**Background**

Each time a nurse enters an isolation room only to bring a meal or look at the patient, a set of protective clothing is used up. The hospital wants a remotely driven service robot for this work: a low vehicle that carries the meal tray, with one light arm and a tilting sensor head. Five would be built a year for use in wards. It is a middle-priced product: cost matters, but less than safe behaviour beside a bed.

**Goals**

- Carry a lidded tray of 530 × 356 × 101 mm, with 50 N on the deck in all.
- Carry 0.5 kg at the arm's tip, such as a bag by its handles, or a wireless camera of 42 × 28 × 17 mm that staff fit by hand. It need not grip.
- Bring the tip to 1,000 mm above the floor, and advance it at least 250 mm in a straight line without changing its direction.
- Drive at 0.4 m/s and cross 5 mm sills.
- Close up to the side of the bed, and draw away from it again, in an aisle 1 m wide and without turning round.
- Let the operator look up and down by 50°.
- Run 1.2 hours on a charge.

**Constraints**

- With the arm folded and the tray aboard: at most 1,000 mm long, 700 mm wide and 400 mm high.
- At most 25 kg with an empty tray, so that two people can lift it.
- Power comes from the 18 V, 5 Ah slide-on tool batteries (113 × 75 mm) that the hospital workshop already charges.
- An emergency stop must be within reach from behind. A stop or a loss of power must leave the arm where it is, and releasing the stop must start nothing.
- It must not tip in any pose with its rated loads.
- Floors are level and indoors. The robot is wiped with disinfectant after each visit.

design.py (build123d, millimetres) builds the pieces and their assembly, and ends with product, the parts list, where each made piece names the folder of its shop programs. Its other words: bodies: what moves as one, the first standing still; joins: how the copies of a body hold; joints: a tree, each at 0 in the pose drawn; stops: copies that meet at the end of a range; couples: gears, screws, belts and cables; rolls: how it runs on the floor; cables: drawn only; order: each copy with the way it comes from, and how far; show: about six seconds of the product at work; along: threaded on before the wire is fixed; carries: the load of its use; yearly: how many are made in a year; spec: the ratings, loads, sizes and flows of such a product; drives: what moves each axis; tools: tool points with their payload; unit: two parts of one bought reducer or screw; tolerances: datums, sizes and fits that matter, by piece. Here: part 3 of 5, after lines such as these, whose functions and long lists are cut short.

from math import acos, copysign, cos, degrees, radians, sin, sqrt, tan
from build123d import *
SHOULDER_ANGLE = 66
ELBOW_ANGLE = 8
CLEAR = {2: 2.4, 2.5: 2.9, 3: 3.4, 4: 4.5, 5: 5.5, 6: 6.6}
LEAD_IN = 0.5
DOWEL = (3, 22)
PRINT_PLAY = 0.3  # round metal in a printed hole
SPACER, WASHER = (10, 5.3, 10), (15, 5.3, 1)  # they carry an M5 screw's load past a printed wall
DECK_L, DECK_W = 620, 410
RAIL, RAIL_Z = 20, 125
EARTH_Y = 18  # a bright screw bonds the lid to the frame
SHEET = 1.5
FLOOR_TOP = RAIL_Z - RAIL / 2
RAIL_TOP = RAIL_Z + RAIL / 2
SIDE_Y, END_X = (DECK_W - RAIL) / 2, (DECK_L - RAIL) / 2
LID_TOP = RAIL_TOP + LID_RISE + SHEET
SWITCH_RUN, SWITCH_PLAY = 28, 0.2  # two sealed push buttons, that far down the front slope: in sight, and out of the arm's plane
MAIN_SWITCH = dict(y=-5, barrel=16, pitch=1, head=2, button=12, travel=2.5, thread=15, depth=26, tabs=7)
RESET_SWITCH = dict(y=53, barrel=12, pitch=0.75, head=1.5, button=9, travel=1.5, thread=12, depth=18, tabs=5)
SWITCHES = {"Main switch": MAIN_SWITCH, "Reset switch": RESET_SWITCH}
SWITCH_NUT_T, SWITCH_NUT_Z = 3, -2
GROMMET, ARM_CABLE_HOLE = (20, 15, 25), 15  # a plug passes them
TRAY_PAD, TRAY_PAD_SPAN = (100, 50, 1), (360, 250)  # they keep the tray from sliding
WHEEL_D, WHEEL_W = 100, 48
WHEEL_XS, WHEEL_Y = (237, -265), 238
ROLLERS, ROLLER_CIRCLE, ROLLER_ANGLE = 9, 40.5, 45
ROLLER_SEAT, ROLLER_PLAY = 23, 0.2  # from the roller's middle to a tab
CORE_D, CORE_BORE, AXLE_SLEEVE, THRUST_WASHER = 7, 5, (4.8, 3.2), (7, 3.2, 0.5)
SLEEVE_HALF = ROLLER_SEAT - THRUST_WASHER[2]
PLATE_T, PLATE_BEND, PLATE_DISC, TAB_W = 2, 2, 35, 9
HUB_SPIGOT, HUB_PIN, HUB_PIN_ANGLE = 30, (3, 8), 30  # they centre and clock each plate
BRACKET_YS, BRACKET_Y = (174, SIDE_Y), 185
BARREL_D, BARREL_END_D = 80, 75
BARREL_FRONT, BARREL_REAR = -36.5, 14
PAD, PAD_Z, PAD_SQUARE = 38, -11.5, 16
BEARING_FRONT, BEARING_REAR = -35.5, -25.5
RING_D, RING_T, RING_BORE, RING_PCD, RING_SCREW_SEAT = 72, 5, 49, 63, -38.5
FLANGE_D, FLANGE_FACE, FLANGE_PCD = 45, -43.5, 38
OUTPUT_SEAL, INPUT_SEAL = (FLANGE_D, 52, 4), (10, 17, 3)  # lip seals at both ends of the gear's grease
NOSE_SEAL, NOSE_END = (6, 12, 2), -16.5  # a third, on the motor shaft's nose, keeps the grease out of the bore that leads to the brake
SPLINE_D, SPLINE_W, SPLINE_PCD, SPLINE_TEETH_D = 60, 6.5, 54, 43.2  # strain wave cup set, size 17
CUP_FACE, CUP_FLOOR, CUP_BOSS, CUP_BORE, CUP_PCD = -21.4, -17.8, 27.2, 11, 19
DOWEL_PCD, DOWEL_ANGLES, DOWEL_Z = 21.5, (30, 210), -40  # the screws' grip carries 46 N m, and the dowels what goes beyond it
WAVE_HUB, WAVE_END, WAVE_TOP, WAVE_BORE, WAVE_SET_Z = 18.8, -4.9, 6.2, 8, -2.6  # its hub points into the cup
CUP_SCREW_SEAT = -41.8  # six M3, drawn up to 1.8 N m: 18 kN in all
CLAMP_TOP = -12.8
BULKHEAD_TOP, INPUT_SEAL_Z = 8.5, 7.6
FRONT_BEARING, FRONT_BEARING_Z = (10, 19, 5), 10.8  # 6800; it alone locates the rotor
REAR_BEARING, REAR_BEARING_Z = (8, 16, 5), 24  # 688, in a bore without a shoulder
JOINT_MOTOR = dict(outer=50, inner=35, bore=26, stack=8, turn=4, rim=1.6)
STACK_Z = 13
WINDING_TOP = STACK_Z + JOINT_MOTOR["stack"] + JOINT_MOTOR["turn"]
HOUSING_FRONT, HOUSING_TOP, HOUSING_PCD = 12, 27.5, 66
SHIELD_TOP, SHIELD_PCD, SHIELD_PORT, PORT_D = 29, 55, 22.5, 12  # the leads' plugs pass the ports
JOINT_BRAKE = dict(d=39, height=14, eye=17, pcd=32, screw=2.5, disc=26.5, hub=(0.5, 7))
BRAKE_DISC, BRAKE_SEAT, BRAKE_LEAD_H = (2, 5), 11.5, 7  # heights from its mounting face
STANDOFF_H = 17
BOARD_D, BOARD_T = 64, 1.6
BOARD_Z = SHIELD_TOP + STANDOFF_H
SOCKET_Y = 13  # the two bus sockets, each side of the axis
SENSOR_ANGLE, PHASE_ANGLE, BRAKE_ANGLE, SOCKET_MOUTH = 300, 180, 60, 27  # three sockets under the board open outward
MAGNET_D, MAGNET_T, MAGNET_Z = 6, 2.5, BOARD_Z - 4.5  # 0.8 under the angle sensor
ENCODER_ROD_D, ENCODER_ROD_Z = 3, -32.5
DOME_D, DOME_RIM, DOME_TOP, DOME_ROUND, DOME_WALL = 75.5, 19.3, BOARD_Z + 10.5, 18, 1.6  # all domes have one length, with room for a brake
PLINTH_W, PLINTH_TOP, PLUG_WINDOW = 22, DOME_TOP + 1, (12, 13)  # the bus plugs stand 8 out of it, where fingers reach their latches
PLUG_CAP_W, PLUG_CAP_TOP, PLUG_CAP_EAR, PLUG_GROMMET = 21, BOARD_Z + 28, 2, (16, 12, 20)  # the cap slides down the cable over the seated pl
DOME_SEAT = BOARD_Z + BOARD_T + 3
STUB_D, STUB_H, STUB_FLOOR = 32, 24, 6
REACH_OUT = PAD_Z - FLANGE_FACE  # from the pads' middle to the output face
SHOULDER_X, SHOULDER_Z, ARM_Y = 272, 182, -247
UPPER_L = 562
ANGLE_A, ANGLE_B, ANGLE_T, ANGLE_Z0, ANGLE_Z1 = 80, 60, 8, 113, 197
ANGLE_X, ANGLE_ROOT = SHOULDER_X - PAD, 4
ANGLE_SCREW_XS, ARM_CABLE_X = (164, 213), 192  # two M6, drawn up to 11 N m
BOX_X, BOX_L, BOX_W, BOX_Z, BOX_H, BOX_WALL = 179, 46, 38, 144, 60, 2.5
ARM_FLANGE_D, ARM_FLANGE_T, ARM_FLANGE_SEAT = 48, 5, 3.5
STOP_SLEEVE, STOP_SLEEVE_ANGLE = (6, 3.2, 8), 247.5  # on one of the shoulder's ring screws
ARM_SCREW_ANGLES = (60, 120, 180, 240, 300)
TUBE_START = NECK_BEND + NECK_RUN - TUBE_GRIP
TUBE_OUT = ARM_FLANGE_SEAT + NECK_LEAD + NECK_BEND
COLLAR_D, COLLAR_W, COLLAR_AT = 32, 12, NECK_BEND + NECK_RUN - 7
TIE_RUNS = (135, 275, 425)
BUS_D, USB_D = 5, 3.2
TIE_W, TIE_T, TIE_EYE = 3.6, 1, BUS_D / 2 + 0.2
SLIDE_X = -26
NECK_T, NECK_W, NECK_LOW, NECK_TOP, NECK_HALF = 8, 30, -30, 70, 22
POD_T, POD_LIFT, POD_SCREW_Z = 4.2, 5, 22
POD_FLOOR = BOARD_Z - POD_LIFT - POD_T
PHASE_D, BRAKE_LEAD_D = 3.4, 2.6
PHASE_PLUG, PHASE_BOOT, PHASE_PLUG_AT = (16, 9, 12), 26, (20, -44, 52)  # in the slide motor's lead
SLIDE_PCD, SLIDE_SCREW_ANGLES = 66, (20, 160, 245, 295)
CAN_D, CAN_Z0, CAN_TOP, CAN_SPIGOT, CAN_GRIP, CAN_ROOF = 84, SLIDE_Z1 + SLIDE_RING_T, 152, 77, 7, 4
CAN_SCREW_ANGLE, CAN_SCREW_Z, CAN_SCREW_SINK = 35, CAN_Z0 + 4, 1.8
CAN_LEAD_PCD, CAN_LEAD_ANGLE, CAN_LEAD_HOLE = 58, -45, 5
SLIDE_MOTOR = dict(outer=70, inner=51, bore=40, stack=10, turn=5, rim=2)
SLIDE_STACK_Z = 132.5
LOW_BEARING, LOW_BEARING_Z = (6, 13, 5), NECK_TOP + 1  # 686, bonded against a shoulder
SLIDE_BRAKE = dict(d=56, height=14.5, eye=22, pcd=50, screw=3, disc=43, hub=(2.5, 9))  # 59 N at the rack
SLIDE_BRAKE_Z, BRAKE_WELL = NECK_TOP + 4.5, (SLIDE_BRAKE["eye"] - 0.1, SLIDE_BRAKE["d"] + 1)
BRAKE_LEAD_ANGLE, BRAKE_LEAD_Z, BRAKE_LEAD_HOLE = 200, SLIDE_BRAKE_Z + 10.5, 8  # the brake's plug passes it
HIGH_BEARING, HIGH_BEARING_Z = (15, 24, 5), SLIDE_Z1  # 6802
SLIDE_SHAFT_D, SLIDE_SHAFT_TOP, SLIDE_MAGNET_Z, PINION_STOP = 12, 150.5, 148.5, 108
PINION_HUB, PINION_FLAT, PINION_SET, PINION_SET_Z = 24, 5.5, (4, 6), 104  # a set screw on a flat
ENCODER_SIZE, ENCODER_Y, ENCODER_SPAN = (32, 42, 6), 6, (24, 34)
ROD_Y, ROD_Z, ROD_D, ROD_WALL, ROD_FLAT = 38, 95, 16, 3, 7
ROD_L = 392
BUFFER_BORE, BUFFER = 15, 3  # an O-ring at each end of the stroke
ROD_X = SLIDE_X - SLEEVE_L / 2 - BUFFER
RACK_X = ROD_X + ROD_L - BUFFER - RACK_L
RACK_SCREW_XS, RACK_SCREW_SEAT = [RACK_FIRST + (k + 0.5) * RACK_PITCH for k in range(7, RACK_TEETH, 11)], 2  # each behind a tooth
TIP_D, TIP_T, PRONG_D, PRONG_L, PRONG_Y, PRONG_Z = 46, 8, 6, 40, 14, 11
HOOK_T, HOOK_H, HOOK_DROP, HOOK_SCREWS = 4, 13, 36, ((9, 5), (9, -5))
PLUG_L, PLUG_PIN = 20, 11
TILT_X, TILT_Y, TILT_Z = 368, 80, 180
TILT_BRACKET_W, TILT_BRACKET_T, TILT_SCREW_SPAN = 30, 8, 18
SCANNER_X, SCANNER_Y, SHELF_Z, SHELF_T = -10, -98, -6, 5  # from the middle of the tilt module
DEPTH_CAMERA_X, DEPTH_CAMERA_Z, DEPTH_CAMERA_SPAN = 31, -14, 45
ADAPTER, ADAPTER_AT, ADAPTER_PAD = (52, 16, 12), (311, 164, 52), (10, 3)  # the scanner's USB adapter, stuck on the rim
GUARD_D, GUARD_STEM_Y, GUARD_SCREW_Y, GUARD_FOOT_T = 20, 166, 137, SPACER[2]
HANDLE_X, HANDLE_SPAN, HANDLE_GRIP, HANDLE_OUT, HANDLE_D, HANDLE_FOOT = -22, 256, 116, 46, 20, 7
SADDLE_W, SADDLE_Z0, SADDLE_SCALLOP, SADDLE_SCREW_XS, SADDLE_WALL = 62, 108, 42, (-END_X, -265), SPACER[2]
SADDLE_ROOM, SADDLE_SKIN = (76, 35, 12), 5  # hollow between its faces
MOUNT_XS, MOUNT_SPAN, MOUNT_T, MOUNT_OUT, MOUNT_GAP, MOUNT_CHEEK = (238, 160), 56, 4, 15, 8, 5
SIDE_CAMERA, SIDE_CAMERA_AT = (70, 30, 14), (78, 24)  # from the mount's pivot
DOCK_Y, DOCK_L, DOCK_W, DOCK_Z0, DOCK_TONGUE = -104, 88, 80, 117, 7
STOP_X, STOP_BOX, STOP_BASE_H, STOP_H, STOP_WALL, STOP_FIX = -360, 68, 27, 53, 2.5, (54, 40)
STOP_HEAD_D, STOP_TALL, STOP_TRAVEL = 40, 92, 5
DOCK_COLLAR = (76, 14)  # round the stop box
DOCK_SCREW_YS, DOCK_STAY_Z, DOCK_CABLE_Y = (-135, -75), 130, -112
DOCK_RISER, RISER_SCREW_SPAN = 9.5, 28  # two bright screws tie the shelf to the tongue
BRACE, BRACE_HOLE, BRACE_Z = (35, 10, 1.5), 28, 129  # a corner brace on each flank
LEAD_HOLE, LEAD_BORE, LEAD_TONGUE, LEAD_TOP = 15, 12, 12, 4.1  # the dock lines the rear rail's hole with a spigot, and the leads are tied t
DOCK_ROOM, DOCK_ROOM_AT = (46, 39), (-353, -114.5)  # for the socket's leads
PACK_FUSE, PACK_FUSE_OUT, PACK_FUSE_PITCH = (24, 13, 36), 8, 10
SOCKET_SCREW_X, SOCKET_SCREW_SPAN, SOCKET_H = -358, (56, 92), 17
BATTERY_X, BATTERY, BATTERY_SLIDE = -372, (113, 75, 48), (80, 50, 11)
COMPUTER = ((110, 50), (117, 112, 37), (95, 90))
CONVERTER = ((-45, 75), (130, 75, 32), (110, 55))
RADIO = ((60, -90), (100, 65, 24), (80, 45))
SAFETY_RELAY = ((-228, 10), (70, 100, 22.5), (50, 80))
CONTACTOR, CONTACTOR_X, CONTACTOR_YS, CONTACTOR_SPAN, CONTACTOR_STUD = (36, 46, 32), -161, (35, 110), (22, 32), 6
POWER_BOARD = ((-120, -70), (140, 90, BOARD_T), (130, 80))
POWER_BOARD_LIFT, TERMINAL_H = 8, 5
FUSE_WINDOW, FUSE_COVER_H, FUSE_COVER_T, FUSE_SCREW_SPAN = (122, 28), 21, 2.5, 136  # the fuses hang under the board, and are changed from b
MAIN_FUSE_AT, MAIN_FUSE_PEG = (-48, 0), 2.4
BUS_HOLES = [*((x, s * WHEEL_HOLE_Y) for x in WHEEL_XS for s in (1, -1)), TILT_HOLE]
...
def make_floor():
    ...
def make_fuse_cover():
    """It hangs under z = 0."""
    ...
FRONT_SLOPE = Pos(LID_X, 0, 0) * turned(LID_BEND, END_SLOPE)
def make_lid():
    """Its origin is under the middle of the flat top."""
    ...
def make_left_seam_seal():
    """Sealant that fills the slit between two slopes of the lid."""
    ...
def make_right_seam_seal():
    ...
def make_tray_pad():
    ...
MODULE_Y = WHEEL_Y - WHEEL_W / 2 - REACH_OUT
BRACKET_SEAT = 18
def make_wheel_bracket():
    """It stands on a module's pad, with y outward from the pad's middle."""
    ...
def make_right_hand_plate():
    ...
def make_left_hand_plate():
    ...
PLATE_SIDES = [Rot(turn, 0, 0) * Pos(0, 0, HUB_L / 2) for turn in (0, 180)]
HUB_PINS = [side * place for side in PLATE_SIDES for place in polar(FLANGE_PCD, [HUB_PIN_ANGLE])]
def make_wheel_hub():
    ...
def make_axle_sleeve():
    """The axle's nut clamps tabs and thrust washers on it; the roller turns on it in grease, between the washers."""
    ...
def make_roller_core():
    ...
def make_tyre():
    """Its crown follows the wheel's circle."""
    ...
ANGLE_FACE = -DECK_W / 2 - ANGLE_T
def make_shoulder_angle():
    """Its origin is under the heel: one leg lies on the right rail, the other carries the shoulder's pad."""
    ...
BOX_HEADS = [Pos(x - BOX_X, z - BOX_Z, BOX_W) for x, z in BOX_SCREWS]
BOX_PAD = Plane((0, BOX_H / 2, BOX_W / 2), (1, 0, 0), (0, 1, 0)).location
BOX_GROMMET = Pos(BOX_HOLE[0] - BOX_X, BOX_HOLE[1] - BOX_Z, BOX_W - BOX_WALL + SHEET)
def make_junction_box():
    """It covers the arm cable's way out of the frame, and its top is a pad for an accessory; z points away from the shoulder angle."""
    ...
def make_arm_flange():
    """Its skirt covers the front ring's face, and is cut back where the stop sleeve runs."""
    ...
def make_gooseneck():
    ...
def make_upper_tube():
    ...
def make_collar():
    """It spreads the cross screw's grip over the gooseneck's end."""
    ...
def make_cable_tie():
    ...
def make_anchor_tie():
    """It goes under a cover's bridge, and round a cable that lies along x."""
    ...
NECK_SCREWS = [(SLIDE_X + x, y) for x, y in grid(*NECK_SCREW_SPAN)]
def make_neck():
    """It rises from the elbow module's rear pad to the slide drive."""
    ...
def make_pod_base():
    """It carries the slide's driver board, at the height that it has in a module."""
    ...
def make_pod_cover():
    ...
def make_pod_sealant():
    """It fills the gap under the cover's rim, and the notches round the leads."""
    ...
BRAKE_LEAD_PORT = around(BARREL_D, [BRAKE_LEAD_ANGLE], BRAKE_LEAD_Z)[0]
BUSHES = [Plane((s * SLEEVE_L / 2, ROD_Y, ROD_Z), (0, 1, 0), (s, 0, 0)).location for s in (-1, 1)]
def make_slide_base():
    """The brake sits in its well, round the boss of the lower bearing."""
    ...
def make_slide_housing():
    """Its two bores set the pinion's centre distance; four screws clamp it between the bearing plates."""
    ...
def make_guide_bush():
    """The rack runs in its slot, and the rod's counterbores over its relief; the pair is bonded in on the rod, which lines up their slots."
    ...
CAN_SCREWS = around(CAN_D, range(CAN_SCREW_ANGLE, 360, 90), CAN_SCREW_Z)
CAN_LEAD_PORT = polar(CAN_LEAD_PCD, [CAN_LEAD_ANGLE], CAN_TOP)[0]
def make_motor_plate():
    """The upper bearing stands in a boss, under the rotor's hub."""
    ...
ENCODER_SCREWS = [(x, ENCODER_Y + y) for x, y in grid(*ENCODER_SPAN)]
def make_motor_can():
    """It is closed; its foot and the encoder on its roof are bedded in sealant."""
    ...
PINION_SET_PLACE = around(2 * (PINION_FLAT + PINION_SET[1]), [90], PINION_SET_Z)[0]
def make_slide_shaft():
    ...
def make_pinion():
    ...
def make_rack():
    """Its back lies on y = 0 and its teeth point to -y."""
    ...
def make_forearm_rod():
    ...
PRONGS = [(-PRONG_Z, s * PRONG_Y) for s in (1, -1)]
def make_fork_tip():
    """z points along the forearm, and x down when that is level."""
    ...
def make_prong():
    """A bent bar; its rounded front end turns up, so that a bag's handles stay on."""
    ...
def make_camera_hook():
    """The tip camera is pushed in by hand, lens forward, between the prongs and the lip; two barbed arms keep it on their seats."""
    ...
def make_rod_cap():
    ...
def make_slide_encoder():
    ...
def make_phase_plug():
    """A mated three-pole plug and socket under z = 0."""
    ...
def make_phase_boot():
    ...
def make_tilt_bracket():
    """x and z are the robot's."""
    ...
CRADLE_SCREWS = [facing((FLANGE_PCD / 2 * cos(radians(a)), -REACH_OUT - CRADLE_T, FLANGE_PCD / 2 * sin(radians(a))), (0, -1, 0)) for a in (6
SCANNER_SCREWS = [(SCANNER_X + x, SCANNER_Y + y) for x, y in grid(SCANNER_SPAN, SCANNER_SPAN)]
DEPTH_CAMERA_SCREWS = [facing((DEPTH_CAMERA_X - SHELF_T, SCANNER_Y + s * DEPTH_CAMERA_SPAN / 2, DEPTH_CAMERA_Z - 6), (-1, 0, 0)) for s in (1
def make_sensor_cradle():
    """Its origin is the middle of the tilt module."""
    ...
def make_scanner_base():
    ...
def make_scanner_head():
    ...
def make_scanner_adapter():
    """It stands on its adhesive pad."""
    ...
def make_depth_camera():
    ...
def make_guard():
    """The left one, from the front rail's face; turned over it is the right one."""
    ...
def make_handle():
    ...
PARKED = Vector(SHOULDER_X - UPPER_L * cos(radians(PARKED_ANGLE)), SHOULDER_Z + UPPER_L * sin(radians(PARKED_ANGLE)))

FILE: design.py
def make_saddle():
    """The folded elbow lies in it; x and z are the robot's, y runs from the right rail's face."""
    x, z = PARKED.X, PARKED.Y
    with BuildPart() as saddle:
        with BuildSketch(Plane.XZ):
            Polygon((x - 36, SADDLE_Z0 + 10), (x - 26, SADDLE_Z0), (x + 52, SADDLE_Z0), (x + 52, RAIL_TOP), (x + 40, z - 40), (x + 40, z - 26), (x + 25, z - 26), (x - 25, z - 18), (x - 36, z - 18), align=None)
            with Locations(PARKED):
                Circle(BARREL_D / 2 + 0.3, mode=Mode.SUBTRACT)
        extrude(amount=SADDLE_W)
        with BuildSketch(Plane.XZ.offset(SADDLE_WALL)):
            with Locations((sum(SADDLE_SCREW_XS) / 2, SADDLE_Z0 + 3)):
                RectangleRounded(*SADDLE_ROOM, align=(Align.CENTER, Align.MIN))
        extrude(amount=SADDLE_W - SADDLE_WALL - SADDLE_SKIN, mode=Mode.SUBTRACT)
        with Locations(*(facing((screw, -SADDLE_W, RAIL_Z), (0, -1, 0)) for screw in SADDLE_SCREW_XS)):
            drilled(SPACER[0] + PRINT_PLAY, SADDLE_W)
            drilled(26, SADDLE_W - SADDLE_WALL)
        with Locations(facing((x, -SADDLE_W / 2, z - 18), (1, 0, 0))):  # a scallop parts each side into two horns
            Cylinder(SADDLE_SCALLOP / 2, 2 * SADDLE_W, mode=Mode.SUBTRACT)
    return saddle.part


def make_camera_mount():
    """A clevis on the left rail; y points outward."""
    with BuildPart() as mount:
        with BuildSketch(Plane.XZ):
            SlotOverall(MOUNT_SPAN + 14, MOUNT_GAP + 2 * MOUNT_CHEEK)
            with Locations((MOUNT_SPAN / 2, 0), (-MOUNT_SPAN / 2, 0)):
                Circle(CLEAR[4] / 2, mode=Mode.SUBTRACT)
        extrude(amount=-MOUNT_T)
        for side in (1, -1):
            with BuildSketch(Plane.XY.offset(side * MOUNT_GAP / 2)):
                Polygon((-15, 1), (15, 1), (9, MOUNT_OUT), (-9, MOUNT_OUT), align=None)
                with Locations((0, MOUNT_OUT)):
                    Circle(9)
                    Circle(CLEAR[4] / 2, mode=Mode.SUBTRACT)
            extrude(amount=side * MOUNT_CHEEK)
    return mount.part


CAMERA_KNUCKLE = (30, SIDE_CAMERA_AT[1])
CAMERA_SCREWS = [(SIDE_CAMERA_AT[0] + x, SIDE_CAMERA_AT[1]) for x in (-26, -10)]


def make_camera_arm():
    with BuildPart() as arm:
        with BuildSketch():
            SlotArc(Edge.make_line((0, 0), CAMERA_KNUCKLE), 14)
            SlotArc(Edge.make_line(CAMERA_KNUCKLE, CAMERA_SCREWS[1]), 12)
        extrude(amount=MOUNT_GAP / 2, both=True)
        with Locations(CAMERA_KNUCKLE):
            Sphere(10)
        Hole(CLEAR[4] / 2)
        with Locations(*CAMERA_SCREWS):
            Hole(CLEAR[3] / 2)
    return arm.part


def make_side_camera():
    with BuildPart() as camera:
        Box(*SIDE_CAMERA, align=UP)
        fillet(camera.edges(), 2)
        with Locations(facing((SIDE_CAMERA[0] / 2, 0, SIDE_CAMERA[2] / 2), (1, 0, 0)), (0, 0, SIDE_CAMERA[2])):
            drilled(7, 1)
        with Locations(*(facing((x - SIDE_CAMERA_AT[0], 0, 0), (0, 0, -1)) for x, _ in CAMERA_SCREWS)):
            drilled(3, 6)
    return camera.part


# Stop button and battery
STOP_SCREWS = [(STOP_X + x, DOCK_Y + y) for x, y in grid(*STOP_FIX)[::3]]
SOCKET_SCREWS = [(SOCKET_SCREW_X + x, DOCK_Y + y) for x, y in grid(*SOCKET_SCREW_SPAN)]
DOCK_UNDER = FLOOR_TOP - SHEET - DOCK_TONGUE
DOCK_EAR = 5
RISER_SCREWS = [(-(DECK_L + DOCK_RISER) / 2, DOCK_CABLE_Y + s * RISER_SCREW_SPAN / 2) for s in (1, -1)]
DOCK_STAYS = [facing((-DECK_L / 2, y, DOCK_STAY_Z), (1, 0, 0)) for y in DOCK_SCREW_YS]
DOCK_INSERTS = [*(Pos(x, y, RAIL_TOP) for x, y in STOP_SCREWS), *DOCK_STAYS, *(facing((x, y, DOCK_UNDER), (0, 0, -1)) for x, y in RISER_SCREWS)]
BRACES = [Plane((-DECK_L / 2, DOCK_Y + s * DOCK_W / 2, BRACE_Z), (-1, 0, 0), (0, 0, -s)).location for s in (1, -1)]
BRACE_SCREWS = [facing((BRACE_HOLE, BRACE[2], 0), (0, 1, 0)), facing((BRACE[2], BRACE_HOLE, 0), (1, 0, 0))]  # into the dock, and into the rail
BRACE_INSERTS = [brace * BRACE_SCREWS[0] * Pos(0, 0, -BRACE[2]) for brace in BRACES]
LEAD_WAY = Plane((-DECK_L / 2, DOCK_CABLE_Y, RAIL_Z), (0, 1, 0), (1, 0, 0))
LEAD_SPIGOT, LEAD_MOUTH = LEAD_HOLE - PRINT_PLAY, RAIL + 2
FUSE_SEAT = Plane((SOCKET_SCREW_X, DOCK_Y + DOCK_W / 2 + PACK_FUSE_OUT - PACK_FUSE[2], RAIL_TOP - (PACK_FUSE[1] + PRINT_PLAY) / 2), (1, 0, 0), (0, 1, 0)).location


def make_dock():
    """It carries the stop button above and the battery socket below; its frame is the robot's."""
    face, (collar, collar_h) = -DECK_L / 2, DOCK_COLLAR
    with BuildPart() as spigot:
        revolve(section((LEAD_BORE, 0), (LEAD_SPIGOT, 0), (LEAD_SPIGOT, LEAD_MOUTH), (LEAD_BORE, LEAD_MOUTH, LEAD_IN)), Axis.Z)
        revolve(section((LEAD_BORE, 0), (LEAD_SPIGOT, 0), (LEAD_SPIGOT, RAIL + LEAD_TONGUE, 0.3), (LEAD_BORE, RAIL + LEAD_TONGUE, 0.3)), -Axis.Z, 180)
    with BuildPart() as dock:
        with Locations((face - DOCK_L / 2, DOCK_Y, DOCK_Z0)):
            Box(DOCK_L, DOCK_W, RAIL_TOP - DOCK_Z0, align=UP)
        with Locations((SOCKET_SCREW_X, DOCK_Y, DOCK_Z0)):
            Box(SOCKET_SCREW_SPAN[0] + 14, SOCKET_SCREW_SPAN[1] + 10, DOCK_EAR, align=UP)
        with BuildSketch(Plane((STOP_X, DOCK_Y, RAIL_TOP))):
            RectangleRounded(collar, collar, 3)
            with GridLocations(0, collar - 3, 1, 2):  # its cheeks run on to the deck
                Rectangle(face - STOP_X - 0.5, 3, align=(Align.MIN, Align.CENTER))
            RectangleRounded(STOP_BOX + 2, STOP_BOX + 2, 5, mode=Mode.SUBTRACT)
        extrude(amount=collar_h)
        with BuildSketch(Plane.XZ.offset(-DOCK_Y)):
            Polygon((face - DOCK_RISER, DOCK_Z0), (face - DOCK_RISER, DOCK_UNDER), (face + RAIL, DOCK_UNDER), (face + RAIL, FLOOR_TOP - SHEET), (face, FLOOR_TOP - SHEET), (face, DOCK_Z0), align=None)
        extrude(amount=DOCK_W / 2, both=True)
        add(LEAD_WAY * spigot.part)
        with Locations(*((-END_X, y, FLOOR_TOP) for y in DOCK_SCREW_YS), *((x, y, DOCK_Z0 + DOCK_EAR) for x, y in SOCKET_SCREWS)):
            drilled(CLEAR[4], DOCK_TONGUE + SHEET)
        with Locations(*((x, y, RAIL_TOP) for x, y in RISER_SCREWS)):
            drilled(CLEAR[4], RAIL_TOP - DOCK_UNDER)
        with Locations(*DOCK_INSERTS):
            drilled(5, 8)
        with Locations(*BRACE_INSERTS):
            drilled(4, 6)
        with Locations(LEAD_WAY):
            drilled(LEAD_BORE, face - STOP_X)
        with BuildSketch(Plane((*DOCK_ROOM_AT, RAIL_TOP))):
            RectangleRounded(*DOCK_ROOM, 5)
        extrude(amount=DOCK_Z0 - RAIL_TOP, mode=Mode.SUBTRACT)
        with Locations(FUSE_SEAT):
            Box(PACK_FUSE[0] + PRINT_PLAY, PACK_FUSE[1] + PRINT_PLAY, DOCK_W, align=UP, mode=Mode.SUBTRACT)
            Box(PACK_FUSE_PITCH + 8, 8, 8, mode=Mode.SUBTRACT)
    return dock.part


def make_lead_tie():
    """It draws the leads down on the spigot's tongue."""
    with BuildPart() as tie:
        with BuildSketch() as band:
            Circle(LEAD_SPIGOT / 2)
            with Locations((0, LEAD_TOP)):
                Rectangle(LEAD_HOLE, LEAD_HOLE, align=(Align.CENTER, Align.MIN), mode=Mode.SUBTRACT)
            fillet(band.vertices().group_by(Axis.Y)[-1], 3)
            bundle = band.face()
            offset(amount=TIE_T)
            add(bundle, mode=Mode.SUBTRACT)
            with Locations((0, LEAD_TOP)):
                Rectangle(5, 4, align=(Align.CENTER, Align.MIN))
        extrude(amount=TIE_W / 2, both=True)
    return tie.part


def make_pack_fuse():
    """A rubber holder with a pull-off cap; its two leads leave at z = 0."""
    width, thickness, length = PACK_FUSE
    with BuildPart() as holder:
        with BuildSketch():
            RectangleRounded(width, thickness, 1.5)
        extrude(amount=length)
        chamfer(holder.edges().group_by(Axis.Z)[-1], 1)
    return holder.part


def make_brace():
    leg, width, thickness = BRACE
    with BuildPart() as brace:
        with BuildSketch() as angle:
            Polygon((0, 0), (leg, 0), (leg, thickness), (thickness, thickness), (thickness, leg), (0, leg), align=None)
            for corner, radius in (((thickness, thickness), thickness), ((0, 0), 2 * thickness)):
                fillet(angle.vertices().sort_by_distance(corner)[0], radius)
        extrude(amount=width / 2, both=True)
        with Locations(*BRACE_SCREWS):
            drilled(CLEAR[3], thickness)
    return brace.part


def make_stop_base():
    with BuildPart() as base:
        with BuildSketch():
            RectangleRounded(STOP_BOX, STOP_BOX, 5)
        extrude(amount=STOP_BASE_H)
        offset(amount=-STOP_WALL, openings=base.faces().sort_by(Axis.Z)[-1])
        with Locations(*((x, y, STOP_WALL) for x, y in grid(*STOP_FIX)[::3])):
            drilled(CLEAR[4], STOP_WALL)
        with Locations((8, DOCK_CABLE_Y - DOCK_Y, STOP_WALL)):
            drilled(16, STOP_WALL)
    return base.part


def make_stop_lid():
    with BuildPart() as lid:
        with BuildSketch(Plane.XY.offset(STOP_BASE_H)):
            RectangleRounded(STOP_BOX, STOP_BOX, 5)
        extrude(amount=STOP_H - STOP_BASE_H)
        offset(amount=-STOP_WALL, openings=lid.faces().sort_by(Axis.Z)[0])
        fillet(lid.edges().group_by(Axis.Z)[-1], 2)
        with Locations((0, 0, STOP_H)):
            Cylinder(14.75, 14, align=UP)
            Box(30, 40, 24, align=DOWN)  # the two contact blocks
        with Locations((0, 0, STOP_H + 14)):
            drilled(22, 14)
        with Locations((26, 26, STOP_H), (-26, -26, STOP_H)):
            drilled(6, 1.5)
    return lid.part


def make_stop_head():
    with BuildPart() as head:
        revolve(section((0, STOP_H + STOP_TRAVEL), (21.8, STOP_H + STOP_TRAVEL), (21.8, STOP_TALL - 19), (28, STOP_TALL - 19), (STOP_HEAD_D, STOP_TALL - 12), (STOP_HEAD_D, STOP_TALL), (0, STOP_TALL)), Axis.Z)
        fillet(head.edges().group_by(Axis.Z)[-1], 6)
    return head.part


def make_battery_socket():
    """It hangs under z = 0, with its origin at the screw pattern's middle."""
    with BuildPart() as socket:
        with BuildSketch(Plane.XZ):
            Polygon((38, 0), (-46, 0), (-56, -SOCKET_H), (38, -SOCKET_H), align=None)
        extrude(amount=BATTERY[1] / 2, both=True)
        Box(SOCKET_SCREW_SPAN[0] + 12, SOCKET_SCREW_SPAN[1] + 9, 7, align=DOWN)
        with Locations(*grid(*SOCKET_SCREW_SPAN)):
            drilled(4, 7)
        with Locations((-14, 0, -SOCKET_H)):  # the slide, without its rails, latch and contacts
            Box(BATTERY_SLIDE[0] + 10, *BATTERY_SLIDE[1:], align=UP, mode=Mode.SUBTRACT)
    return socket.part


def make_battery():
    length, width, height = BATTERY
    with BuildPart() as battery:
        with BuildSketch(Plane.XZ):
            Polygon((length / 2, 0), (16 - length / 2, 0), (-length / 2, -24), (-length / 2, -height), (length / 2, -height), align=None)
        extrude(amount=width / 2, both=True)
        fillet(battery.edges(), 5)
        with Locations((SOCKET_SCREW_X - BATTERY_X - 9, 0, 0)):
            Box(*BATTERY_SLIDE, align=UP)
    return battery.part


BATTERY_BUTTON = facing((8 - BATTERY[0] / 2, 0, -12), (-24, 0, 16))

def make_battery_button():
    with BuildPart() as button:
        with BuildSketch():
            RectangleRounded(22, 22, 3)
        extrude(amount=2)
    return button.part


def make_case(unit):
    """Computer, converter, safety relay or radio: a ribbed case with four tapped feet."""
    _, (length, width, height), span = unit
    with BuildPart() as case:
        with BuildSketch():
            RectangleRounded(length, width, 6)
        extrude(amount=height)
        with Locations((0, 0, height)):
            with GridLocations(0, 9, 1, int(width // 9) - 1):
                Box(length - 16, 4, 6, mode=Mode.SUBTRACT)
        with Locations(*(facing((x, y, 0), (0, 0, -1)) for x, y in grid(*span))):
            drilled(4, 8)
    return case.part


def make_contactor():
    with BuildPart() as contactor:
        with BuildSketch():
            RectangleRounded(*CONTACTOR[:2], 5)
        extrude(amount=CONTACTOR[2])
        with Locations(Plane.XZ * Pos(0, POWER_BOARD_LIFT + BOARD_T + TERMINAL_H)):  # the two main terminals
            Cylinder(4, CONTACTOR[1] + 2 * CONTACTOR_STUD)
        with Locations(*(facing((x, y, 0), (0, 0, -1)) for x, y in CONTACTOR_FEET)):
            drilled(4, 8)
    return contactor.part


def make_power_board():
    _, size, span = POWER_BOARD
    with BuildPart() as board:
        Box(*size, align=UP)
        with Locations(*grid(*span)):
            Hole(1.6)
        with Locations(MAIN_FUSE_AT):
            Hole(MAIN_FUSE_PEG / 2)
    return board.part


# The load
def tray_shell(steps):
    with BuildPart() as shell:
        for z, inset in steps:
            with BuildSketch(Plane.XY.offset(z)):
                RectangleRounded(TRAY_L - 2 * inset, TRAY_W - 2 * inset, TRAY_CORNER - inset)
        loft(ruled=True)
    return shell.part


def make_tray():
    with BuildPart() as tray:
        add(tray_shell(TRAY_STEPS))
        add(tray_shell(((12, 30), (TRAY_SEAM, 18))), mode=Mode.SUBTRACT)
    return tray.part


def make_tray_lid():
    with BuildPart() as lid:
        add(tray_shell(TRAY_LID_STEPS))
        add(tray_shell(((TRAY_SEAM, 18), (TRAY_H - 14, 30))), mode=Mode.SUBTRACT)
        for x, y, outer, inner in ((8, 38, 236, 135), (178, -90, 138, 76)):  # stacking recesses for plate and cup
            with Locations((x, y, TRAY_H)):
                Cone(outer / 2 - 4, outer / 2, 4, align=DOWN, mode=Mode.SUBTRACT)
                Cone(inner / 2 + 4, inner / 2, 4, align=DOWN)
        with BuildSketch(Plane.XY.offset(TRAY_H)):
            with Locations((-183, 0)):
                RectangleRounded(126, 318, 24)
        extrude(amount=-4, taper=40, mode=Mode.SUBTRACT)
    return lid.part


def make_power_bank():
    with BuildPart() as bank:
        with BuildSketch():
            RectangleRounded(*POWER_BANK[:2], 8)
        extrude(amount=POWER_BANK[2])
        fillet(bank.edges().group_by(Axis.Z)[-1], 3)
        with Locations((POWER_BANK[0] / 2, 2, 7), (POWER_BANK[0] / 2, 20, 7)):
            Box(8, 12, 4.5, mode=Mode.SUBTRACT)
        with Locations((POWER_BANK[0] / 2 + 9, -17, 7)):  # the lead's plug
            Box(20, 15, 8)
    return bank.part


def make_tip_camera():
    with BuildPart() as camera:
        Box(*TIP_CAMERA, align=UP)
        fillet(camera.edges(), 2)
        with Locations((-10, 0, TIP_CAMERA[2])):
            drilled(11, 2)
    return camera.part


# Places
def module_at(middle, out, pad):
    """A module with that middle, its output facing out and its +x pad facing pad."""
    return Plane(middle, x_dir=pad, z_dir=-Vector(out)).location * Pos(0, 0, -PAD_Z)


RIGHT, BACK = (0, -1, 0), (-1, 0, 0)
SHOULDER = Pos(SHOULDER_X, ARM_Y, SHOULDER_Z)
UPPER = SHOULDER * Rot(0, SHOULDER_ANGLE, 0)  # the upper arm runs along its -x
ELBOW = UPPER * Pos(-UPPER_L, 0, 0) * Rot(0, ELBOW_ANGLE, 0)
SLIDE = ELBOW * Pos(SLIDE_X, 0, 0)
ROD = ELBOW * Pos(ROD_X, ROD_Y, ROD_Z)
TIP = ROD * Pos(ROD_L, 0, 0) * Rot(0, 90, 0)
RACK = ELBOW * Pos(RACK_X, ROD_Y - ROD_FLAT, ROD_Z)
POD = ELBOW * Plane((POD_FLOOR - PAD - NECK_T, 0, 0), x_dir=(0, 1, 0), z_dir=BACK).location
TILT = Pos(TILT_X, TILT_Y, TILT_Z)
SCANNER = TILT * Pos(SCANNER_X, SCANNER_Y, SHELF_Z)
SIDEWAYS = module_at((0, 0, 0), RIGHT, BACK)
WHEEL_MODULES = [module_at((x, side * MODULE_Y, WHEEL_D / 2), (0, side, 0), (0, 0, 1)) for x, side in CORNERS]
CASES = [*WHEEL_MODULES, SHOULDER * SIDEWAYS, ELBOW * SIDEWAYS, TILT * SIDEWAYS]
OUTPUTS = [*WHEEL_MODULES, UPPER * SIDEWAYS, UPPER * Pos(-UPPER_L, 0, 0) * Rot(0, 180, 0) * SIDEWAYS, TILT * SIDEWAYS]
DRIVERS = [*CASES, POD]
BRAKES, PINION_BRAKE = [case * Pos(0, 0, SHIELD_TOP) for case in CASES[4:6]], SLIDE * Pos(0, 0, SLIDE_BRAKE_Z)
BUS_WAYS = [*((w, 1) for w in range(4)), (4, -1), (4, 1), (5, -1), (5, 1), (6, -1), (7, -1)]  # driver and socket
BLIND_WAYS = [(m, side) for m in range(len(DRIVERS)) for side in (-1, 1) if (m, side) not in BUS_WAYS]
RING_SCREWS = [(m, angle) for m in range(len(CASES)) for angle in RING_ANGLES if (m, angle) != (4, STOP_SLEEVE_ANGLE)]
SHOULDER_STOP = CASES[4] * polar(RING_PCD, [STOP_SLEEVE_ANGLE], RING_SCREW_SEAT, flip=True)[0]
STUBS = [case * facing((-PAD, 0, PAD_Z), BACK) for case in CASES[4:]]
ARM_ENDS = [output * Pos(0, 0, FLANGE_FACE) * Rot(180, 0, 0) for output in OUTPUTS[4:6]]
TUBE = ARM_ENDS[0] * Pos(TUBE_START, 0, TUBE_OUT)
COLLARS = [end * Pos(COLLAR_AT, 0, TUBE_OUT) for end in ARM_ENDS]
HANDS = [side * (1 if x > 0 else -1) for x, side in CORNERS]  # the top rollers point to the robot's middle
WHEELS = [Plane((x, side * WHEEL_Y, WHEEL_D / 2), x_dir=(0, 0, -1), z_dir=(0, side, 0)).location for x, side in CORNERS]
SPOKES = [wheel * Rot(0, 0, k * 360 / ROLLERS) * Pos(ROLLER_CIRCLE, 0, 0) * Rot(-hand * ROLLER_ANGLE, 0, 0) for wheel, hand in zip(WHEELS, HANDS) for k in range(ROLLERS)]
BRACKETS = [Pos(x, side * MODULE_Y, WHEEL_D / 2 + PAD) * Rot(0, 0, 90 - 90 * side) for x, side in CORNERS]
LID = Pos(0, 0, LID_TOP - SHEET)
MAIN_SEAT, RESET_SEAT = SWITCH_SEATS = [LID * FRONT_SLOPE * Pos(SWITCH_RUN, switch["y"], SHEET) for switch in SWITCHES.values()]
ADAPTER_SEAT = Pos(*ADAPTER_AT[:2], RAIL_TOP + SHEET) * Rot(0, 0, ADAPTER_AT[2])
PHASE_COUPLING = ELBOW * Pos(PHASE_PLUG_AT)
BOX = Plane((BOX_X, ANGLE_FACE, BOX_Z), x_dir=(1, 0, 0), z_dir=RIGHT).location
PIVOT = Pos(MOUNT_XS[0], DECK_W / 2 + MOUNT_OUT, RAIL_Z)
STOP = Pos(STOP_X, DOCK_Y, RAIL_TOP)
PACK = Pos(BATTERY_X, DOCK_Y, DOCK_Z0 - SOCKET_H)
TRAY_Z = LID_TOP + TRAY_PAD[2]
TRAY = Pos(0, TRAY_Y, TRAY_Z)
BANK, LOOSE_CAMERA = (Pos(x, y, TRAY_Z + TRAY_H) * Rot(0, 0, turn) for x, y, turn in (POWER_BANK_AT, TIP_CAMERA_AT))
FLIP = Rot(180, 0, 0)
UNDER_FLOOR = FLOOR_TOP - SHEET


def each(frames, places, piece):
    """A copy of the piece at every place in every frame."""
    return [frame * place * piece for frame in frames for place in places]


def at_height(*heights):
    return [Pos(0, 0, z) for z in heights]


def from_above(points, z):
    return [Pos(x, y, z) for x, y in points]


def from_below(points, z):
    return [Pos(x, y, z) * FLIP for x, y in points]


def on_side(x, side, thickness):
    """A screw head on a piece of that thickness that lies on a side rail."""
    return facing((x, side * (DECK_W / 2 + thickness), RAIL_Z), (0, side, 0))


def on_front(y, thickness):
    return facing((DECK_L / 2 + thickness, y, RAIL_Z), (1, 0, 0))


def on_caps(ways):
    return [DRIVERS[m] * Pos(0, side * SOCKET_Y, PLUG_CAP_TOP) for m, side in ways]


def pad_screws(thickness):
    return [facing((PAD + thickness, y, PAD_Z + z), (1, 0, 0)) for y, z in PAD_HOLES]


def on_spacers(height):
    """The places of the guards' and the saddle's screws, that far off the rails; the three at the frame's corners come first."""
    return [on_front(SIDE_Y, height), on_front(-SIDE_Y, height), on_side(-END_X, -1, height), on_front(GUARD_SCREW_Y, height), on_front(-GUARD_SCREW_Y, height), on_side(SADDLE_SCREW_XS[1], -1, height)]


HERE = [Pos()]
ANCHORS = [CASES[4] * DOME_ANCHOR, POD * POD_ANCHOR]

if __name__ == "__main__":
    front_inner, front_outer = make_ball_bearing(*FRONT_BEARING)
    rear_inner, rear_outer = make_ball_bearing(*REAR_BEARING)
    low_inner, low_outer = make_ball_bearing(*LOW_BEARING)
    high_inner, high_outer = make_ball_bearing(*HIGH_BEARING)
    spacer_screws = on_spacers(SPACER[2] + WASHER[2])
    assembly = Compound(children=[
        Pos(0, 0, UNDER_FLOOR) * make_floor(),  # Floor-1
        Pos(0, SIDE_Y, RAIL_Z) * make_left_rail(),  # Left rail-1
        Pos(0, -SIDE_Y, RAIL_Z) * make_right_rail(),  # Right rail-1
        Pos(END_X, 0, RAIL_Z) * make_front_rail(),  # Front rail-1
        Pos(-END_X, 0, RAIL_Z) * make_rear_rail(),  # Rear rail-1
        LID * make_lid(),  # Lid-1
        *each(HERE, from_below(FLOOR_SCREWS, UNDER_FLOOR), make_button_screw(4, 8)),  # Floor screw
        *each(HERE, from_above(RIM_SCREWS, RAIL_TOP + SHEET), make_button_screw(4, 8)),  # Rim screw
        Pos(-END_X, EARTH_Y, RAIL_TOP + SHEET) * make_cap_screw(4, 8),  # Earth screw-1
        *each([LID], [Pos(), Rot(0, 0, 180)], make_left_seam_seal()),  # Left seam seal
        *each([LID], [Pos(), Rot(0, 0, 180)], make_right_seam_seal()),  # Right seam seal
        *each(HERE, from_above(grid(*TRAY_PAD_SPAN), LID_TOP), make_tray_pad()),  # Tray pad
        on_side(-END_X, 1, 0) * make_cap_screw(5, 30),  # Corner screw-1
        *each(HERE, [*from_above(BUS_HOLES, FLOOR_TOP), BOX * BOX_GROMMET], make_grommet(*GROMMET, BUS_D)),  # Grommet
        *each(HERE, from_above(USB_HOLES, FLOOR_TOP), make_grommet(*GROMMET, USB_D)),  # Sensor lead grommet
        MAIN_SEAT * make_switch(**MAIN_SWITCH),  # Main switch-1
        MAIN_SEAT * make_switch_button(**MAIN_SWITCH),  # Main switch button-1
        MAIN_SEAT * Pos(0, 0, -SHEET - SWITCH_NUT_Z) * make_switch_nut(**MAIN_SWITCH),  # Main switch nut-1
        RESET_SEAT * make_switch(**RESET_SWITCH),  # Reset switch-1
        RESET_SEAT * make_switch_button(**RESET_SWITCH),  # Reset switch button-1
        RESET_SEAT * Pos(0, 0, -SHEET - SWITCH_NUT_Z) * make_switch_nut(**RESET_SWITCH),  # Reset switch nut-1
        *each(CASES, HERE, make_barrel()),  # Barrel
        *each(CASES, at_height(BEARING_FRONT), make_roller_bearing_outer_ring()),  # Output bearing outer ring
        *each(OUTPUTS, at_height(BEARING_FRONT), make_roller_bearing_inner_ring()),  # Output bearing inner ring
        *each(CASES, HERE, make_front_ring()),  # Front ring
        *each(HERE, [CASES[m] * polar(RING_PCD, [angle], RING_SCREW_SEAT, flip=True)[0] for m, angle in RING_SCREWS], make_cap_screw(3, 8)),  # Ring screw
        SHOULDER_STOP * make_ring(*STOP_SLEEVE),  # Stop sleeve-1
        SHOULDER_STOP * Pos(0, 0, STOP_SLEEVE[2]) * make_cap_screw(3, 16),  # Sleeve screw-1
        *each(OUTPUTS, HERE, make_output_hub()),  # Output hub
        *each(OUTPUTS, HERE, make_output_flange()),  # Output flange
        *each(OUTPUTS, polar(DOWEL_PCD, DOWEL_ANGLES, DOWEL_Z), make_pin(*DOWEL)),  # Output dowel
        *each(CASES, at_height(BARREL_FRONT - RING_T), make_lip_seal(*OUTPUT_SEAL)),  # Output seal
        *each(OUTPUTS, HERE, make_clamp_ring()),  # Clamp ring
        *each(OUTPUTS, at_height(CLAMP_TOP - NOSE_SEAL[2]), make_lip_seal(*NOSE_SEAL)),  # Nose seal
        *each(OUTPUTS, polar(CUP_PCD, SIX, CUP_SCREW_SEAT, flip=True), make_cap_screw(3, 30)),  # Output screw
        *each(CASES[:4], HERE, make_circular_spline()),  # Wheel circular spline
        *each(OUTPUTS[:4], HERE, make_flexspline()),  # Wheel flexspline
        *each(CASES[:4], HERE, make_wave_generator()),  # Wheel wave generator
        *each(CASES[4:], HERE, make_circular_spline()),  # Joint circular spline
        *each(OUTPUTS[4:], HERE, make_flexspline()),  # Joint flexspline
        *each(CASES[4:], HERE, make_wave_generator()),  # Joint wave generator
        *each(CASES, HERE, make_bulkhead()),  # Bulkhead
        *each(CASES, [Pos(0, 0, INPUT_SEAL_Z + INPUT_SEAL[2]) * FLIP], make_lip_seal(*INPUT_SEAL)),  # Input seal
        *each(CASES, polar(SPLINE_PCD, SPLINE_ANGLES, BULKHEAD_TOP), make_cap_screw(3, 16)),  # Spline screw
        *each(CASES, HERE, make_motor_shaft()),  # Motor shaft
        *each(CASES, at_height(WAVE_END), make_circlip()),  # Shaft circlip
        *each(CASES, WAVE_SET_PLACES, make_set_screw(3, 5)),  # Set screw
        *each(CASES, at_height(FRONT_BEARING_Z), front_inner),  # Front bearing inner ring
        *each(CASES, at_height(FRONT_BEARING_Z), front_outer),  # Front bearing outer ring
        *each(CASES, at_height(REAR_BEARING_Z), rear_inner),  # Rear bearing inner ring
        *each(CASES, at_height(REAR_BEARING_Z), rear_outer),  # Rear bearing outer ring
        *each(CASES, at_height(STACK_Z), make_rotor(**JOINT_MOTOR)),  # Motor rotor
        *each(CASES, at_height(STACK_Z), make_stator_stack(**JOINT_MOTOR)),  # Motor stator
        *each(CASES, at_height(STACK_Z), make_stator_windings(**JOINT_MOTOR)),  # Motor windings
        *each(CASES, [Pos(0, 0, WINDING_TOP) * Rot(0, 0, SENSOR_ANGLE - 60)], make_hall_board()),  # Motor Hall sensors
        *each(CASES, HERE, make_stator_housing()),  # Stator housing
        *each(CASES, polar(HOUSING_PCD, FOUR, BARREL_REAR + RING_T), make_cap_screw(3, 12)),  # Housing screw
        *each(CASES, HERE, make_end_shield()),  # End shield
        *each(CASES, polar(SHIELD_PCD, THREE, SHIELD_TOP), make_standoff(STANDOFF_H, 6)),  # Shield standoff
        *each(BRAKES, HERE, make_brake_body(**JOINT_BRAKE)),  # Brake body
        *each(BRAKES, HERE, make_brake_disc(**JOINT_BRAKE)),  # Brake disc
        *each(BRAKES, polar(JOINT_BRAKE["pcd"], THREE, BRAKE_SEAT), make_cap_screw(2.5, 16)),  # Brake screw
        *each(OUTPUTS, at_height(ENCODER_ROD_Z), make_encoder_rod()),  # Encoder rod
        *each(OUTPUTS, at_height(MAGNET_Z), make_magnet_cup()),  # Magnet cup
        *each([*(output * Pos(0, 0, MAGNET_Z) for output in OUTPUTS), SLIDE * Pos(0, 0, SLIDE_MAGNET_Z)], HERE, make_ring(MAGNET_D, 0, MAGNET_T)),  # Encoder magnet
        *each(DRIVERS, at_height(BOARD_Z), make_driver_board()),  # Driver board
        *each(CASES, HERE, make_dome()),  # Dome
        *each(CASES, at_height(BARREL_REAR + RING_T), make_ring(BARREL_END_D, DOME_D - 2 * DOME_WALL, DOME_RIM - BARREL_REAR - RING_T)),  # Dome sealant
        POD * make_pod_cover(),  # Pod cover-1
        POD * make_pod_sealant(),  # Pod sealant-1
        *each(DRIVERS, polar(SHIELD_PCD, THREE, DOME_SEAT), make_cap_screw(3, 8)),  # Dome screw
        *each(DRIVERS, POSTS, make_insert(3, 4)),  # Post insert
        *each(DRIVERS, at_height(PLINTH_TOP), make_cap_gasket()),  # Cap gasket
        *each(DRIVERS, HERE, make_plug_cap()),  # Plug cap
        *each(HERE, on_caps(BUS_WAYS), make_grommet(*PLUG_GROMMET, BUS_D)),  # Cap grommet
        *each(HERE, on_caps(BLIND_WAYS), make_grommet(*PLUG_GROMMET)),  # Blind grommet
        *each(DRIVERS, [post * Pos(0, 0, PLUG_CAP_EAR) for post in POSTS], make_button_screw(3, 6)),  # Plug cap screw
        STUBS[0] * make_port_stub(),  # Port stub-1
        STUBS[1] * make_elbow_stub(),  # Elbow stub-1
        STUBS[2] * make_pad_cover(),  # Pad cover-1
        *each(STUBS, from_above(PAD_HOLES[::3], STUB_FLOOR), make_cap_screw(4, 12)),  # Stub screw
        *each(BRACKETS, HERE, make_wheel_bracket()),  # Wheel bracket
        *each(WHEEL_MODULES, pad_screws(BRACKET_SEAT), make_cap_screw(4, 25)),  # Bracket screw
        *each(HERE, from_above(bracket_screws(BRACKET_YS[0]), FLOOR_TOP), make_cap_screw(4, 10)),  # Inner hanger screw
        *each(HERE, from_above(bracket_screws(BRACKET_YS[1]), RAIL_TOP), make_sunk_screw(4, 30)),  # Outer hanger screw
        *each([w for w, hand in zip(WHEELS, HANDS) if hand > 0], PLATE_SIDES, make_right_hand_plate()),  # Right hand plate
        *each([w for w, hand in zip(WHEELS, HANDS) if hand < 0], PLATE_SIDES, make_left_hand_plate()),  # Left hand plate
        *each(WHEELS, HERE, make_wheel_hub()),  # Wheel hub
        *each(WHEELS, [place * Pos(0, 0, PLATE_T - HUB_PIN[1]) for place in HUB_PINS], make_pin(*HUB_PIN)),  # Hub pin
        *each(WHEELS, polar(FLANGE_PCD, SIX, WHEEL_W / 2), make_cap_screw(4, 55)),  # Wheel screw
        *each(SPOKES, HERE, make_axle_sleeve()),  # Axle sleeve
        *each(SPOKES, at_height(SLEEVE_HALF, -ROLLER_SEAT), make_ring(*THRUST_WASHER)),  # Thrust washer
        *each(SPOKES, HERE, make_roller_core()),  # Roller core
        *each(SPOKES, HERE, make_tyre()),  # Tyre
        *each(SPOKES, at_height(ROLLER_SEAT + PLATE_T), make_cap_screw(3, 55)),  # Roller axle
        *each(SPOKES, [FLIP * Pos(0, 0, ROLLER_SEAT + PLATE_T)], make_lock_nut(3)),  # Axle nut
        Pos(ANGLE_X, -DECK_W / 2, ANGLE_Z0) * make_shoulder_angle(),  # Shoulder angle-1
        *each(HERE, [on_side(x, -1, ANGLE_T) for x in ANGLE_SCREW_XS], make_cap_screw(6, 20)),  # Angle screw
        *each(CASES[4:], pad_screws(ANGLE_T), make_cap_screw(4, 16)),  # Pad screw
        BOX * make_junction_box(),  # Junction box-1
        *each([BOX], BOX_HEADS, make_cap_screw(4, 45)),  # Box screw
        BOX * BOX_PAD * make_insert(4, 6),  # Box insert-1
        BOX * BOX_PAD * make_button_screw(4, 8),  # Accessory screw-1
        *each(ARM_ENDS, HERE, make_arm_flange()),  # Arm flange
        *each(ARM_ENDS, polar(FLANGE_PCD, ARM_SCREW_ANGLES, ARM_FLANGE_T), make_cap_screw(4, 12)),  # Arm screw
        *each(ARM_ENDS, at_height(ARM_FLANGE_SEAT), make_gooseneck()),  # Gooseneck
        TUBE * make_upper_tube(),  # Upper tube-1
        *each(COLLARS, HERE, make_collar()),  # Collar
        *each(COLLARS, [facing((0, COLLAR_D / 2 + 1, 0), (0, 1, 0))], make_cap_screw(4, 40)),  # Collar screw
        *each(COLLARS, [facing((0, -COLLAR_D / 2 - 1, 0), RIGHT)], make_lock_nut(4)),  # Collar nut
        *each([UPPER], [Pos(-run, -REACH_OUT - TUBE_OUT, 0) * Rot(90, 0, 0) for run in TIE_RUNS], make_cable_tie()),  # Cable tie
        *each(ANCHORS, HERE, make_anchor_tie()),  # Anchor tie
        ELBOW * make_neck(),  # Neck-1
        POD * make_pod_base(),  # Pod base-1
        *each([POD], [Pos(0, s * POD_SCREW_Z, POD_FLOOR + POD_T) for s in (1, -1)], make_sunk_screw(4, 12)),  # Pod screw
        *each([POD], polar(SHIELD_PCD, THREE, BOARD_Z), make_insert(3, 4)),  # Pod insert
        SLIDE * make_slide_base(),  # Slide base-1
        *each([ELBOW], from_above(NECK_SCREWS, SLIDE_BRAKE_Z), make_sunk_screw(4, 10)),  # Neck screw
        SLIDE * make_slide_housing(),  # Slide housing-1
        *each([SLIDE], BUSHES, make_guide_bush()),  # Guide bush
        PINION_BRAKE * make_brake_body(**SLIDE_BRAKE),  # Slide brake body-1
        PINION_BRAKE * make_brake_disc(**SLIDE_BRAKE),  # Slide brake disc-1
        *each([PINION_BRAKE], polar(SLIDE_BRAKE["pcd"], THREE, BRAKE_SEAT), make_cap_screw(3, 16)),  # Slide brake screw
        SLIDE * BRAKE_LEAD_PORT * Pos(0, 0, -3) * make_ring(BRAKE_LEAD_HOLE - 0.05, BRAKE_LEAD_D, 2.5),  # Lead sealant-1
        SLIDE * make_motor_plate(),  # Motor plate-1
        *each([SLIDE], polar(SLIDE_PCD, SLIDE_SCREW_ANGLES, NECK_TOP, flip=True), make_cap_screw(3, 50)),  # Slide screw
        SLIDE * make_motor_can(),  # Motor can-1
        *each([SLIDE], [place * Pos(0, 0, -CAN_SCREW_SINK) for place in CAN_SCREWS], make_button_screw(3, 8)),  # Can screw
        SLIDE * CAN_LEAD_PORT * Pos(0, 0, -CAN_ROOF) * make_ring(CAN_LEAD_HOLE - 0.05, PHASE_D, CAN_ROOF),  # Can sealant-1
        SLIDE * Pos(0, 0, SLIDE_STACK_Z) * make_stator_stack(**SLIDE_MOTOR),  # Slide motor stator-1
        SLIDE * Pos(0, 0, SLIDE_STACK_Z) * make_stator_windings(**SLIDE_MOTOR),  # Slide motor windings-1
        SLIDE * Pos(0, 0, SLIDE_STACK_Z) * make_rotor(**SLIDE_MOTOR),  # Slide motor rotor-1
        SLIDE * make_slide_shaft(),  # Slide shaft-1
        SLIDE * Pos(0, 0, LOW_BEARING_Z) * low_inner,  # Lower bearing inner ring-1
        SLIDE * Pos(0, 0, LOW_BEARING_Z) * low_outer,  # Lower bearing outer ring-1
        SLIDE * Pos(0, 0, HIGH_BEARING_Z) * high_inner,  # Upper bearing inner ring-1
        SLIDE * Pos(0, 0, HIGH_BEARING_Z) * high_outer,  # Upper bearing outer ring-1
        SLIDE * Rot(0, 0, 90) * make_pinion(),  # Pinion-1
        SLIDE * PINION_SET_PLACE * make_set_screw(*PINION_SET),  # Pinion set screw-1
        SLIDE * Pos(0, 0, CAN_TOP) * make_slide_encoder(),  # Slide encoder-1
        *each([SLIDE], from_above(ENCODER_SCREWS, CAN_TOP + ENCODER_SIZE[2]), make_sunk_screw(2.5, 10)),  # Encoder screw
        PHASE_COUPLING * make_phase_plug(),  # Phase plug-1
        PHASE_COUPLING * make_phase_boot(),  # Phase plug boot-1
        ROD * make_forearm_rod(),  # Forearm rod-1
        RACK * make_rack(),  # Rack-1
        *each([RACK], [facing((x, RACK_SCREW_SEAT, 0), (0, 1, 0)) for x in RACK_SCREW_XS], make_cap_screw(2, 6)),  # Rack screw
        TIP * make_fork_tip(),  # Fork tip-1
        *each([TIP], from_above(PRONGS, 0), make_prong()),  # Prong
        TIP * Pos(0, 0, TIP_T) * make_camera_hook(),  # Camera hook-1
        *each([TIP], from_above(HOOK_SCREWS, TIP_T + HOOK_T), make_cap_screw(3, 10)),  # Hook screw
        ROD * Rot(0, -90, 0) * make_rod_cap(),  # Rod cap-1
        *each([ROD], [Pos(x, 0, 0) * Rot(0, 90, 0) for x in (BUFFER / 2, ROD_L - BUFFER / 2)], make_o_ring(BUFFER_BORE, BUFFER)),  # Buffer
        *each([ROD], [Pos(x, 0, -7) for x in (PLUG_PIN, ROD_L - PLUG_PIN)], make_pin(3, 14)),  # Cross pin

        Pos(0, TILT_Y, 0) * make_tilt_bracket(),  # Tilt bracket-1
        *each(HERE, [on_front(TILT_Y + s * TILT_SCREW_SPAN / 2, TILT_BRACKET_T) for s in (1, -1)], make_cap_screw(5, 20)),  # Tilt screw
        TILT * make_sensor_cradle(),  # Sensor cradle-1
        *each([TILT], CRADLE_SCREWS, make_cap_screw(4, 12)),  # Cradle screw
        SCANNER * make_scanner_base(),  # Scanner base-1
        SCANNER * make_scanner_head(),  # Scanner head-1
        ADAPTER_SEAT * make_scanner_adapter(),  # Scanner adapter-1
        TILT * Pos(DEPTH_CAMERA_X, SCANNER_Y, DEPTH_CAMERA_Z) * make_depth_camera(),  # Depth camera-1
        *each([TILT], [*from_below(SCANNER_SCREWS, SHELF_Z - SHELF_T), *DEPTH_CAMERA_SCREWS], make_cap_screw(3, 8)),  # Sensor screw
        *each([Pos(DECK_L / 2, 0, RAIL_Z)], [Pos(), FLIP], make_guard()),  # Guard
        *each(HERE, on_spacers(0), make_ring(*SPACER)),  # Spacer
        *each(HERE, on_spacers(SPACER[2]), make_ring(*WASHER)),  # Washer
        *each(HERE, spacer_screws[:3], make_cap_screw(5, 40)),  # Long corner screw
        *each(HERE, spacer_screws[3:5], make_cap_screw(5, 20)),  # Guard screw
        *each(HERE, [Pos(HANDLE_X, DECK_W / 2, RAIL_Z), Pos(HANDLE_X, -DECK_W / 2, RAIL_Z) * FLIP], make_handle()),  # Handle
        *each(HERE, [on_side(HANDLE_X + s * HANDLE_SPAN / 2, side, HANDLE_FOOT) for side in (1, -1) for s in (1, -1)], make_cap_screw(5, 16)),  # Handle screw
        Pos(0, -DECK_W / 2, 0) * make_saddle(),  # Saddle-1
        spacer_screws[5] * make_cap_screw(5, 20),  # Saddle screw-1
        *each(HERE, [Pos(x, DECK_W / 2, RAIL_Z) for x in MOUNT_XS], make_camera_mount()),  # Camera mount
        *each(HERE, [on_side(x + s * MOUNT_SPAN / 2, 1, MOUNT_T) for x in MOUNT_XS for s in (1, -1)], make_button_screw(4, 10)),  # Mount screw
        PIVOT * make_camera_arm(),  # Camera arm-1
        PIVOT * Pos(0, 0, MOUNT_GAP / 2 + MOUNT_CHEEK) * make_cap_screw(4, 25),  # Pivot screw-1
        PIVOT * FLIP * Pos(0, 0, MOUNT_GAP / 2 + MOUNT_CHEEK) * make_lock_nut(4),  # Pivot nut-1
        PIVOT * Pos(*SIDE_CAMERA_AT, MOUNT_GAP / 2) * make_side_camera(),  # Side camera-1
        *each([PIVOT], from_below(CAMERA_SCREWS, -MOUNT_GAP / 2), make_cap_screw(3, 12)),  # Camera screw
        Pos() * make_dock(),  # Dock-1
        *each(HERE, from_below([(-END_X, y) for y in DOCK_SCREW_YS], DOCK_UNDER), make_cap_screw(4, 16)),  # Dock screw
        *each(DOCK_STAYS, at_height(RAIL), make_cap_screw(4, 25)),  # Dock stay screw
        *each(DOCK_INSERTS, HERE, make_insert(4, 6)),  # Dock insert
        *each(HERE, from_above(RISER_SCREWS, RAIL_TOP), make_button_screw(4, 30)),  # Riser screw
        *each(BRACES, HERE, make_brace()),  # Corner brace
        *each(BRACE_INSERTS, HERE, make_insert(3, 4)),  # Brace insert
        *each(BRACES, BRACE_SCREWS, make_button_screw(3, 6)),  # Brace screw
        LEAD_WAY.location * Pos(0, 0, RAIL + LEAD_TONGUE - TIE_W) * make_lead_tie(),  # Lead tie-1
        FUSE_SEAT * make_pack_fuse(),  # Pack fuse holder-1
        STOP * make_stop_base(),  # Emergency stop base-1
        STOP * make_stop_lid(),  # Emergency stop lid-1
        STOP * make_stop_head(),  # Emergency stop head-1
        *each(HERE, from_above(STOP_SCREWS, RAIL_TOP + STOP_WALL), make_button_screw(4, 8)),  # Stop screw
        Pos(SOCKET_SCREW_X, DOCK_Y, DOCK_Z0) * make_battery_socket(),  # Battery socket-1
        *each(HERE, from_above(SOCKET_SCREWS, DOCK_Z0 + DOCK_EAR), make_cap_screw(4, 12)),  # Socket screw
        PACK * make_battery(),  # Battery-1
        PACK * BATTERY_BUTTON * make_battery_button(),  # Battery button-1
        Pos(*COMPUTER[0], FLOOR_TOP) * make_case(COMPUTER),  # Computer-1
        Pos(*CONVERTER[0], FLOOR_TOP) * make_case(CONVERTER),  # Converter-1
        Pos(*SAFETY_RELAY[0], FLOOR_TOP) * make_case(SAFETY_RELAY),  # Safety relay-1
        *each(HERE, from_above([(CONTACTOR_X, y) for y in CONTACTOR_YS], FLOOR_TOP), make_contactor()),  # Contactor
        Pos(*POWER_BOARD[0], UNDER_FLOOR) * make_fuse_cover(),  # Fuse cover-1
        *each(HERE, from_above(FUSE_SCREWS, FLOOR_TOP), make_clinch_nut()),  # Clinch nut
        *each(HERE, from_below(FUSE_SCREWS, UNDER_FLOOR - FUSE_COVER_T), make_cap_screw(3, 8)),  # Cover screw
        Pos(*RADIO[0], UNDER_FLOOR) * FLIP * make_case(RADIO),  # Radio-1
        *each(HERE, [*from_below(CASE_SCREWS, UNDER_FLOOR), *from_above(feet(RADIO), FLOOR_TOP)], make_button_screw(4, 8)),  # Case screw
        Pos(*POWER_BOARD[0], FLOOR_TOP + POWER_BOARD_LIFT) * make_power_board(),  # Power board-1
        *each(HERE, from_above(feet(POWER_BOARD), FLOOR_TOP), make_standoff(POWER_BOARD_LIFT, 0)),  # Board standoff
        *each(HERE, [*from_below(feet(POWER_BOARD), UNDER_FLOOR), *from_above(feet(POWER_BOARD), FLOOR_TOP + POWER_BOARD_LIFT + BOARD_T)], make_cap_screw(3, 5)),  # Board screw
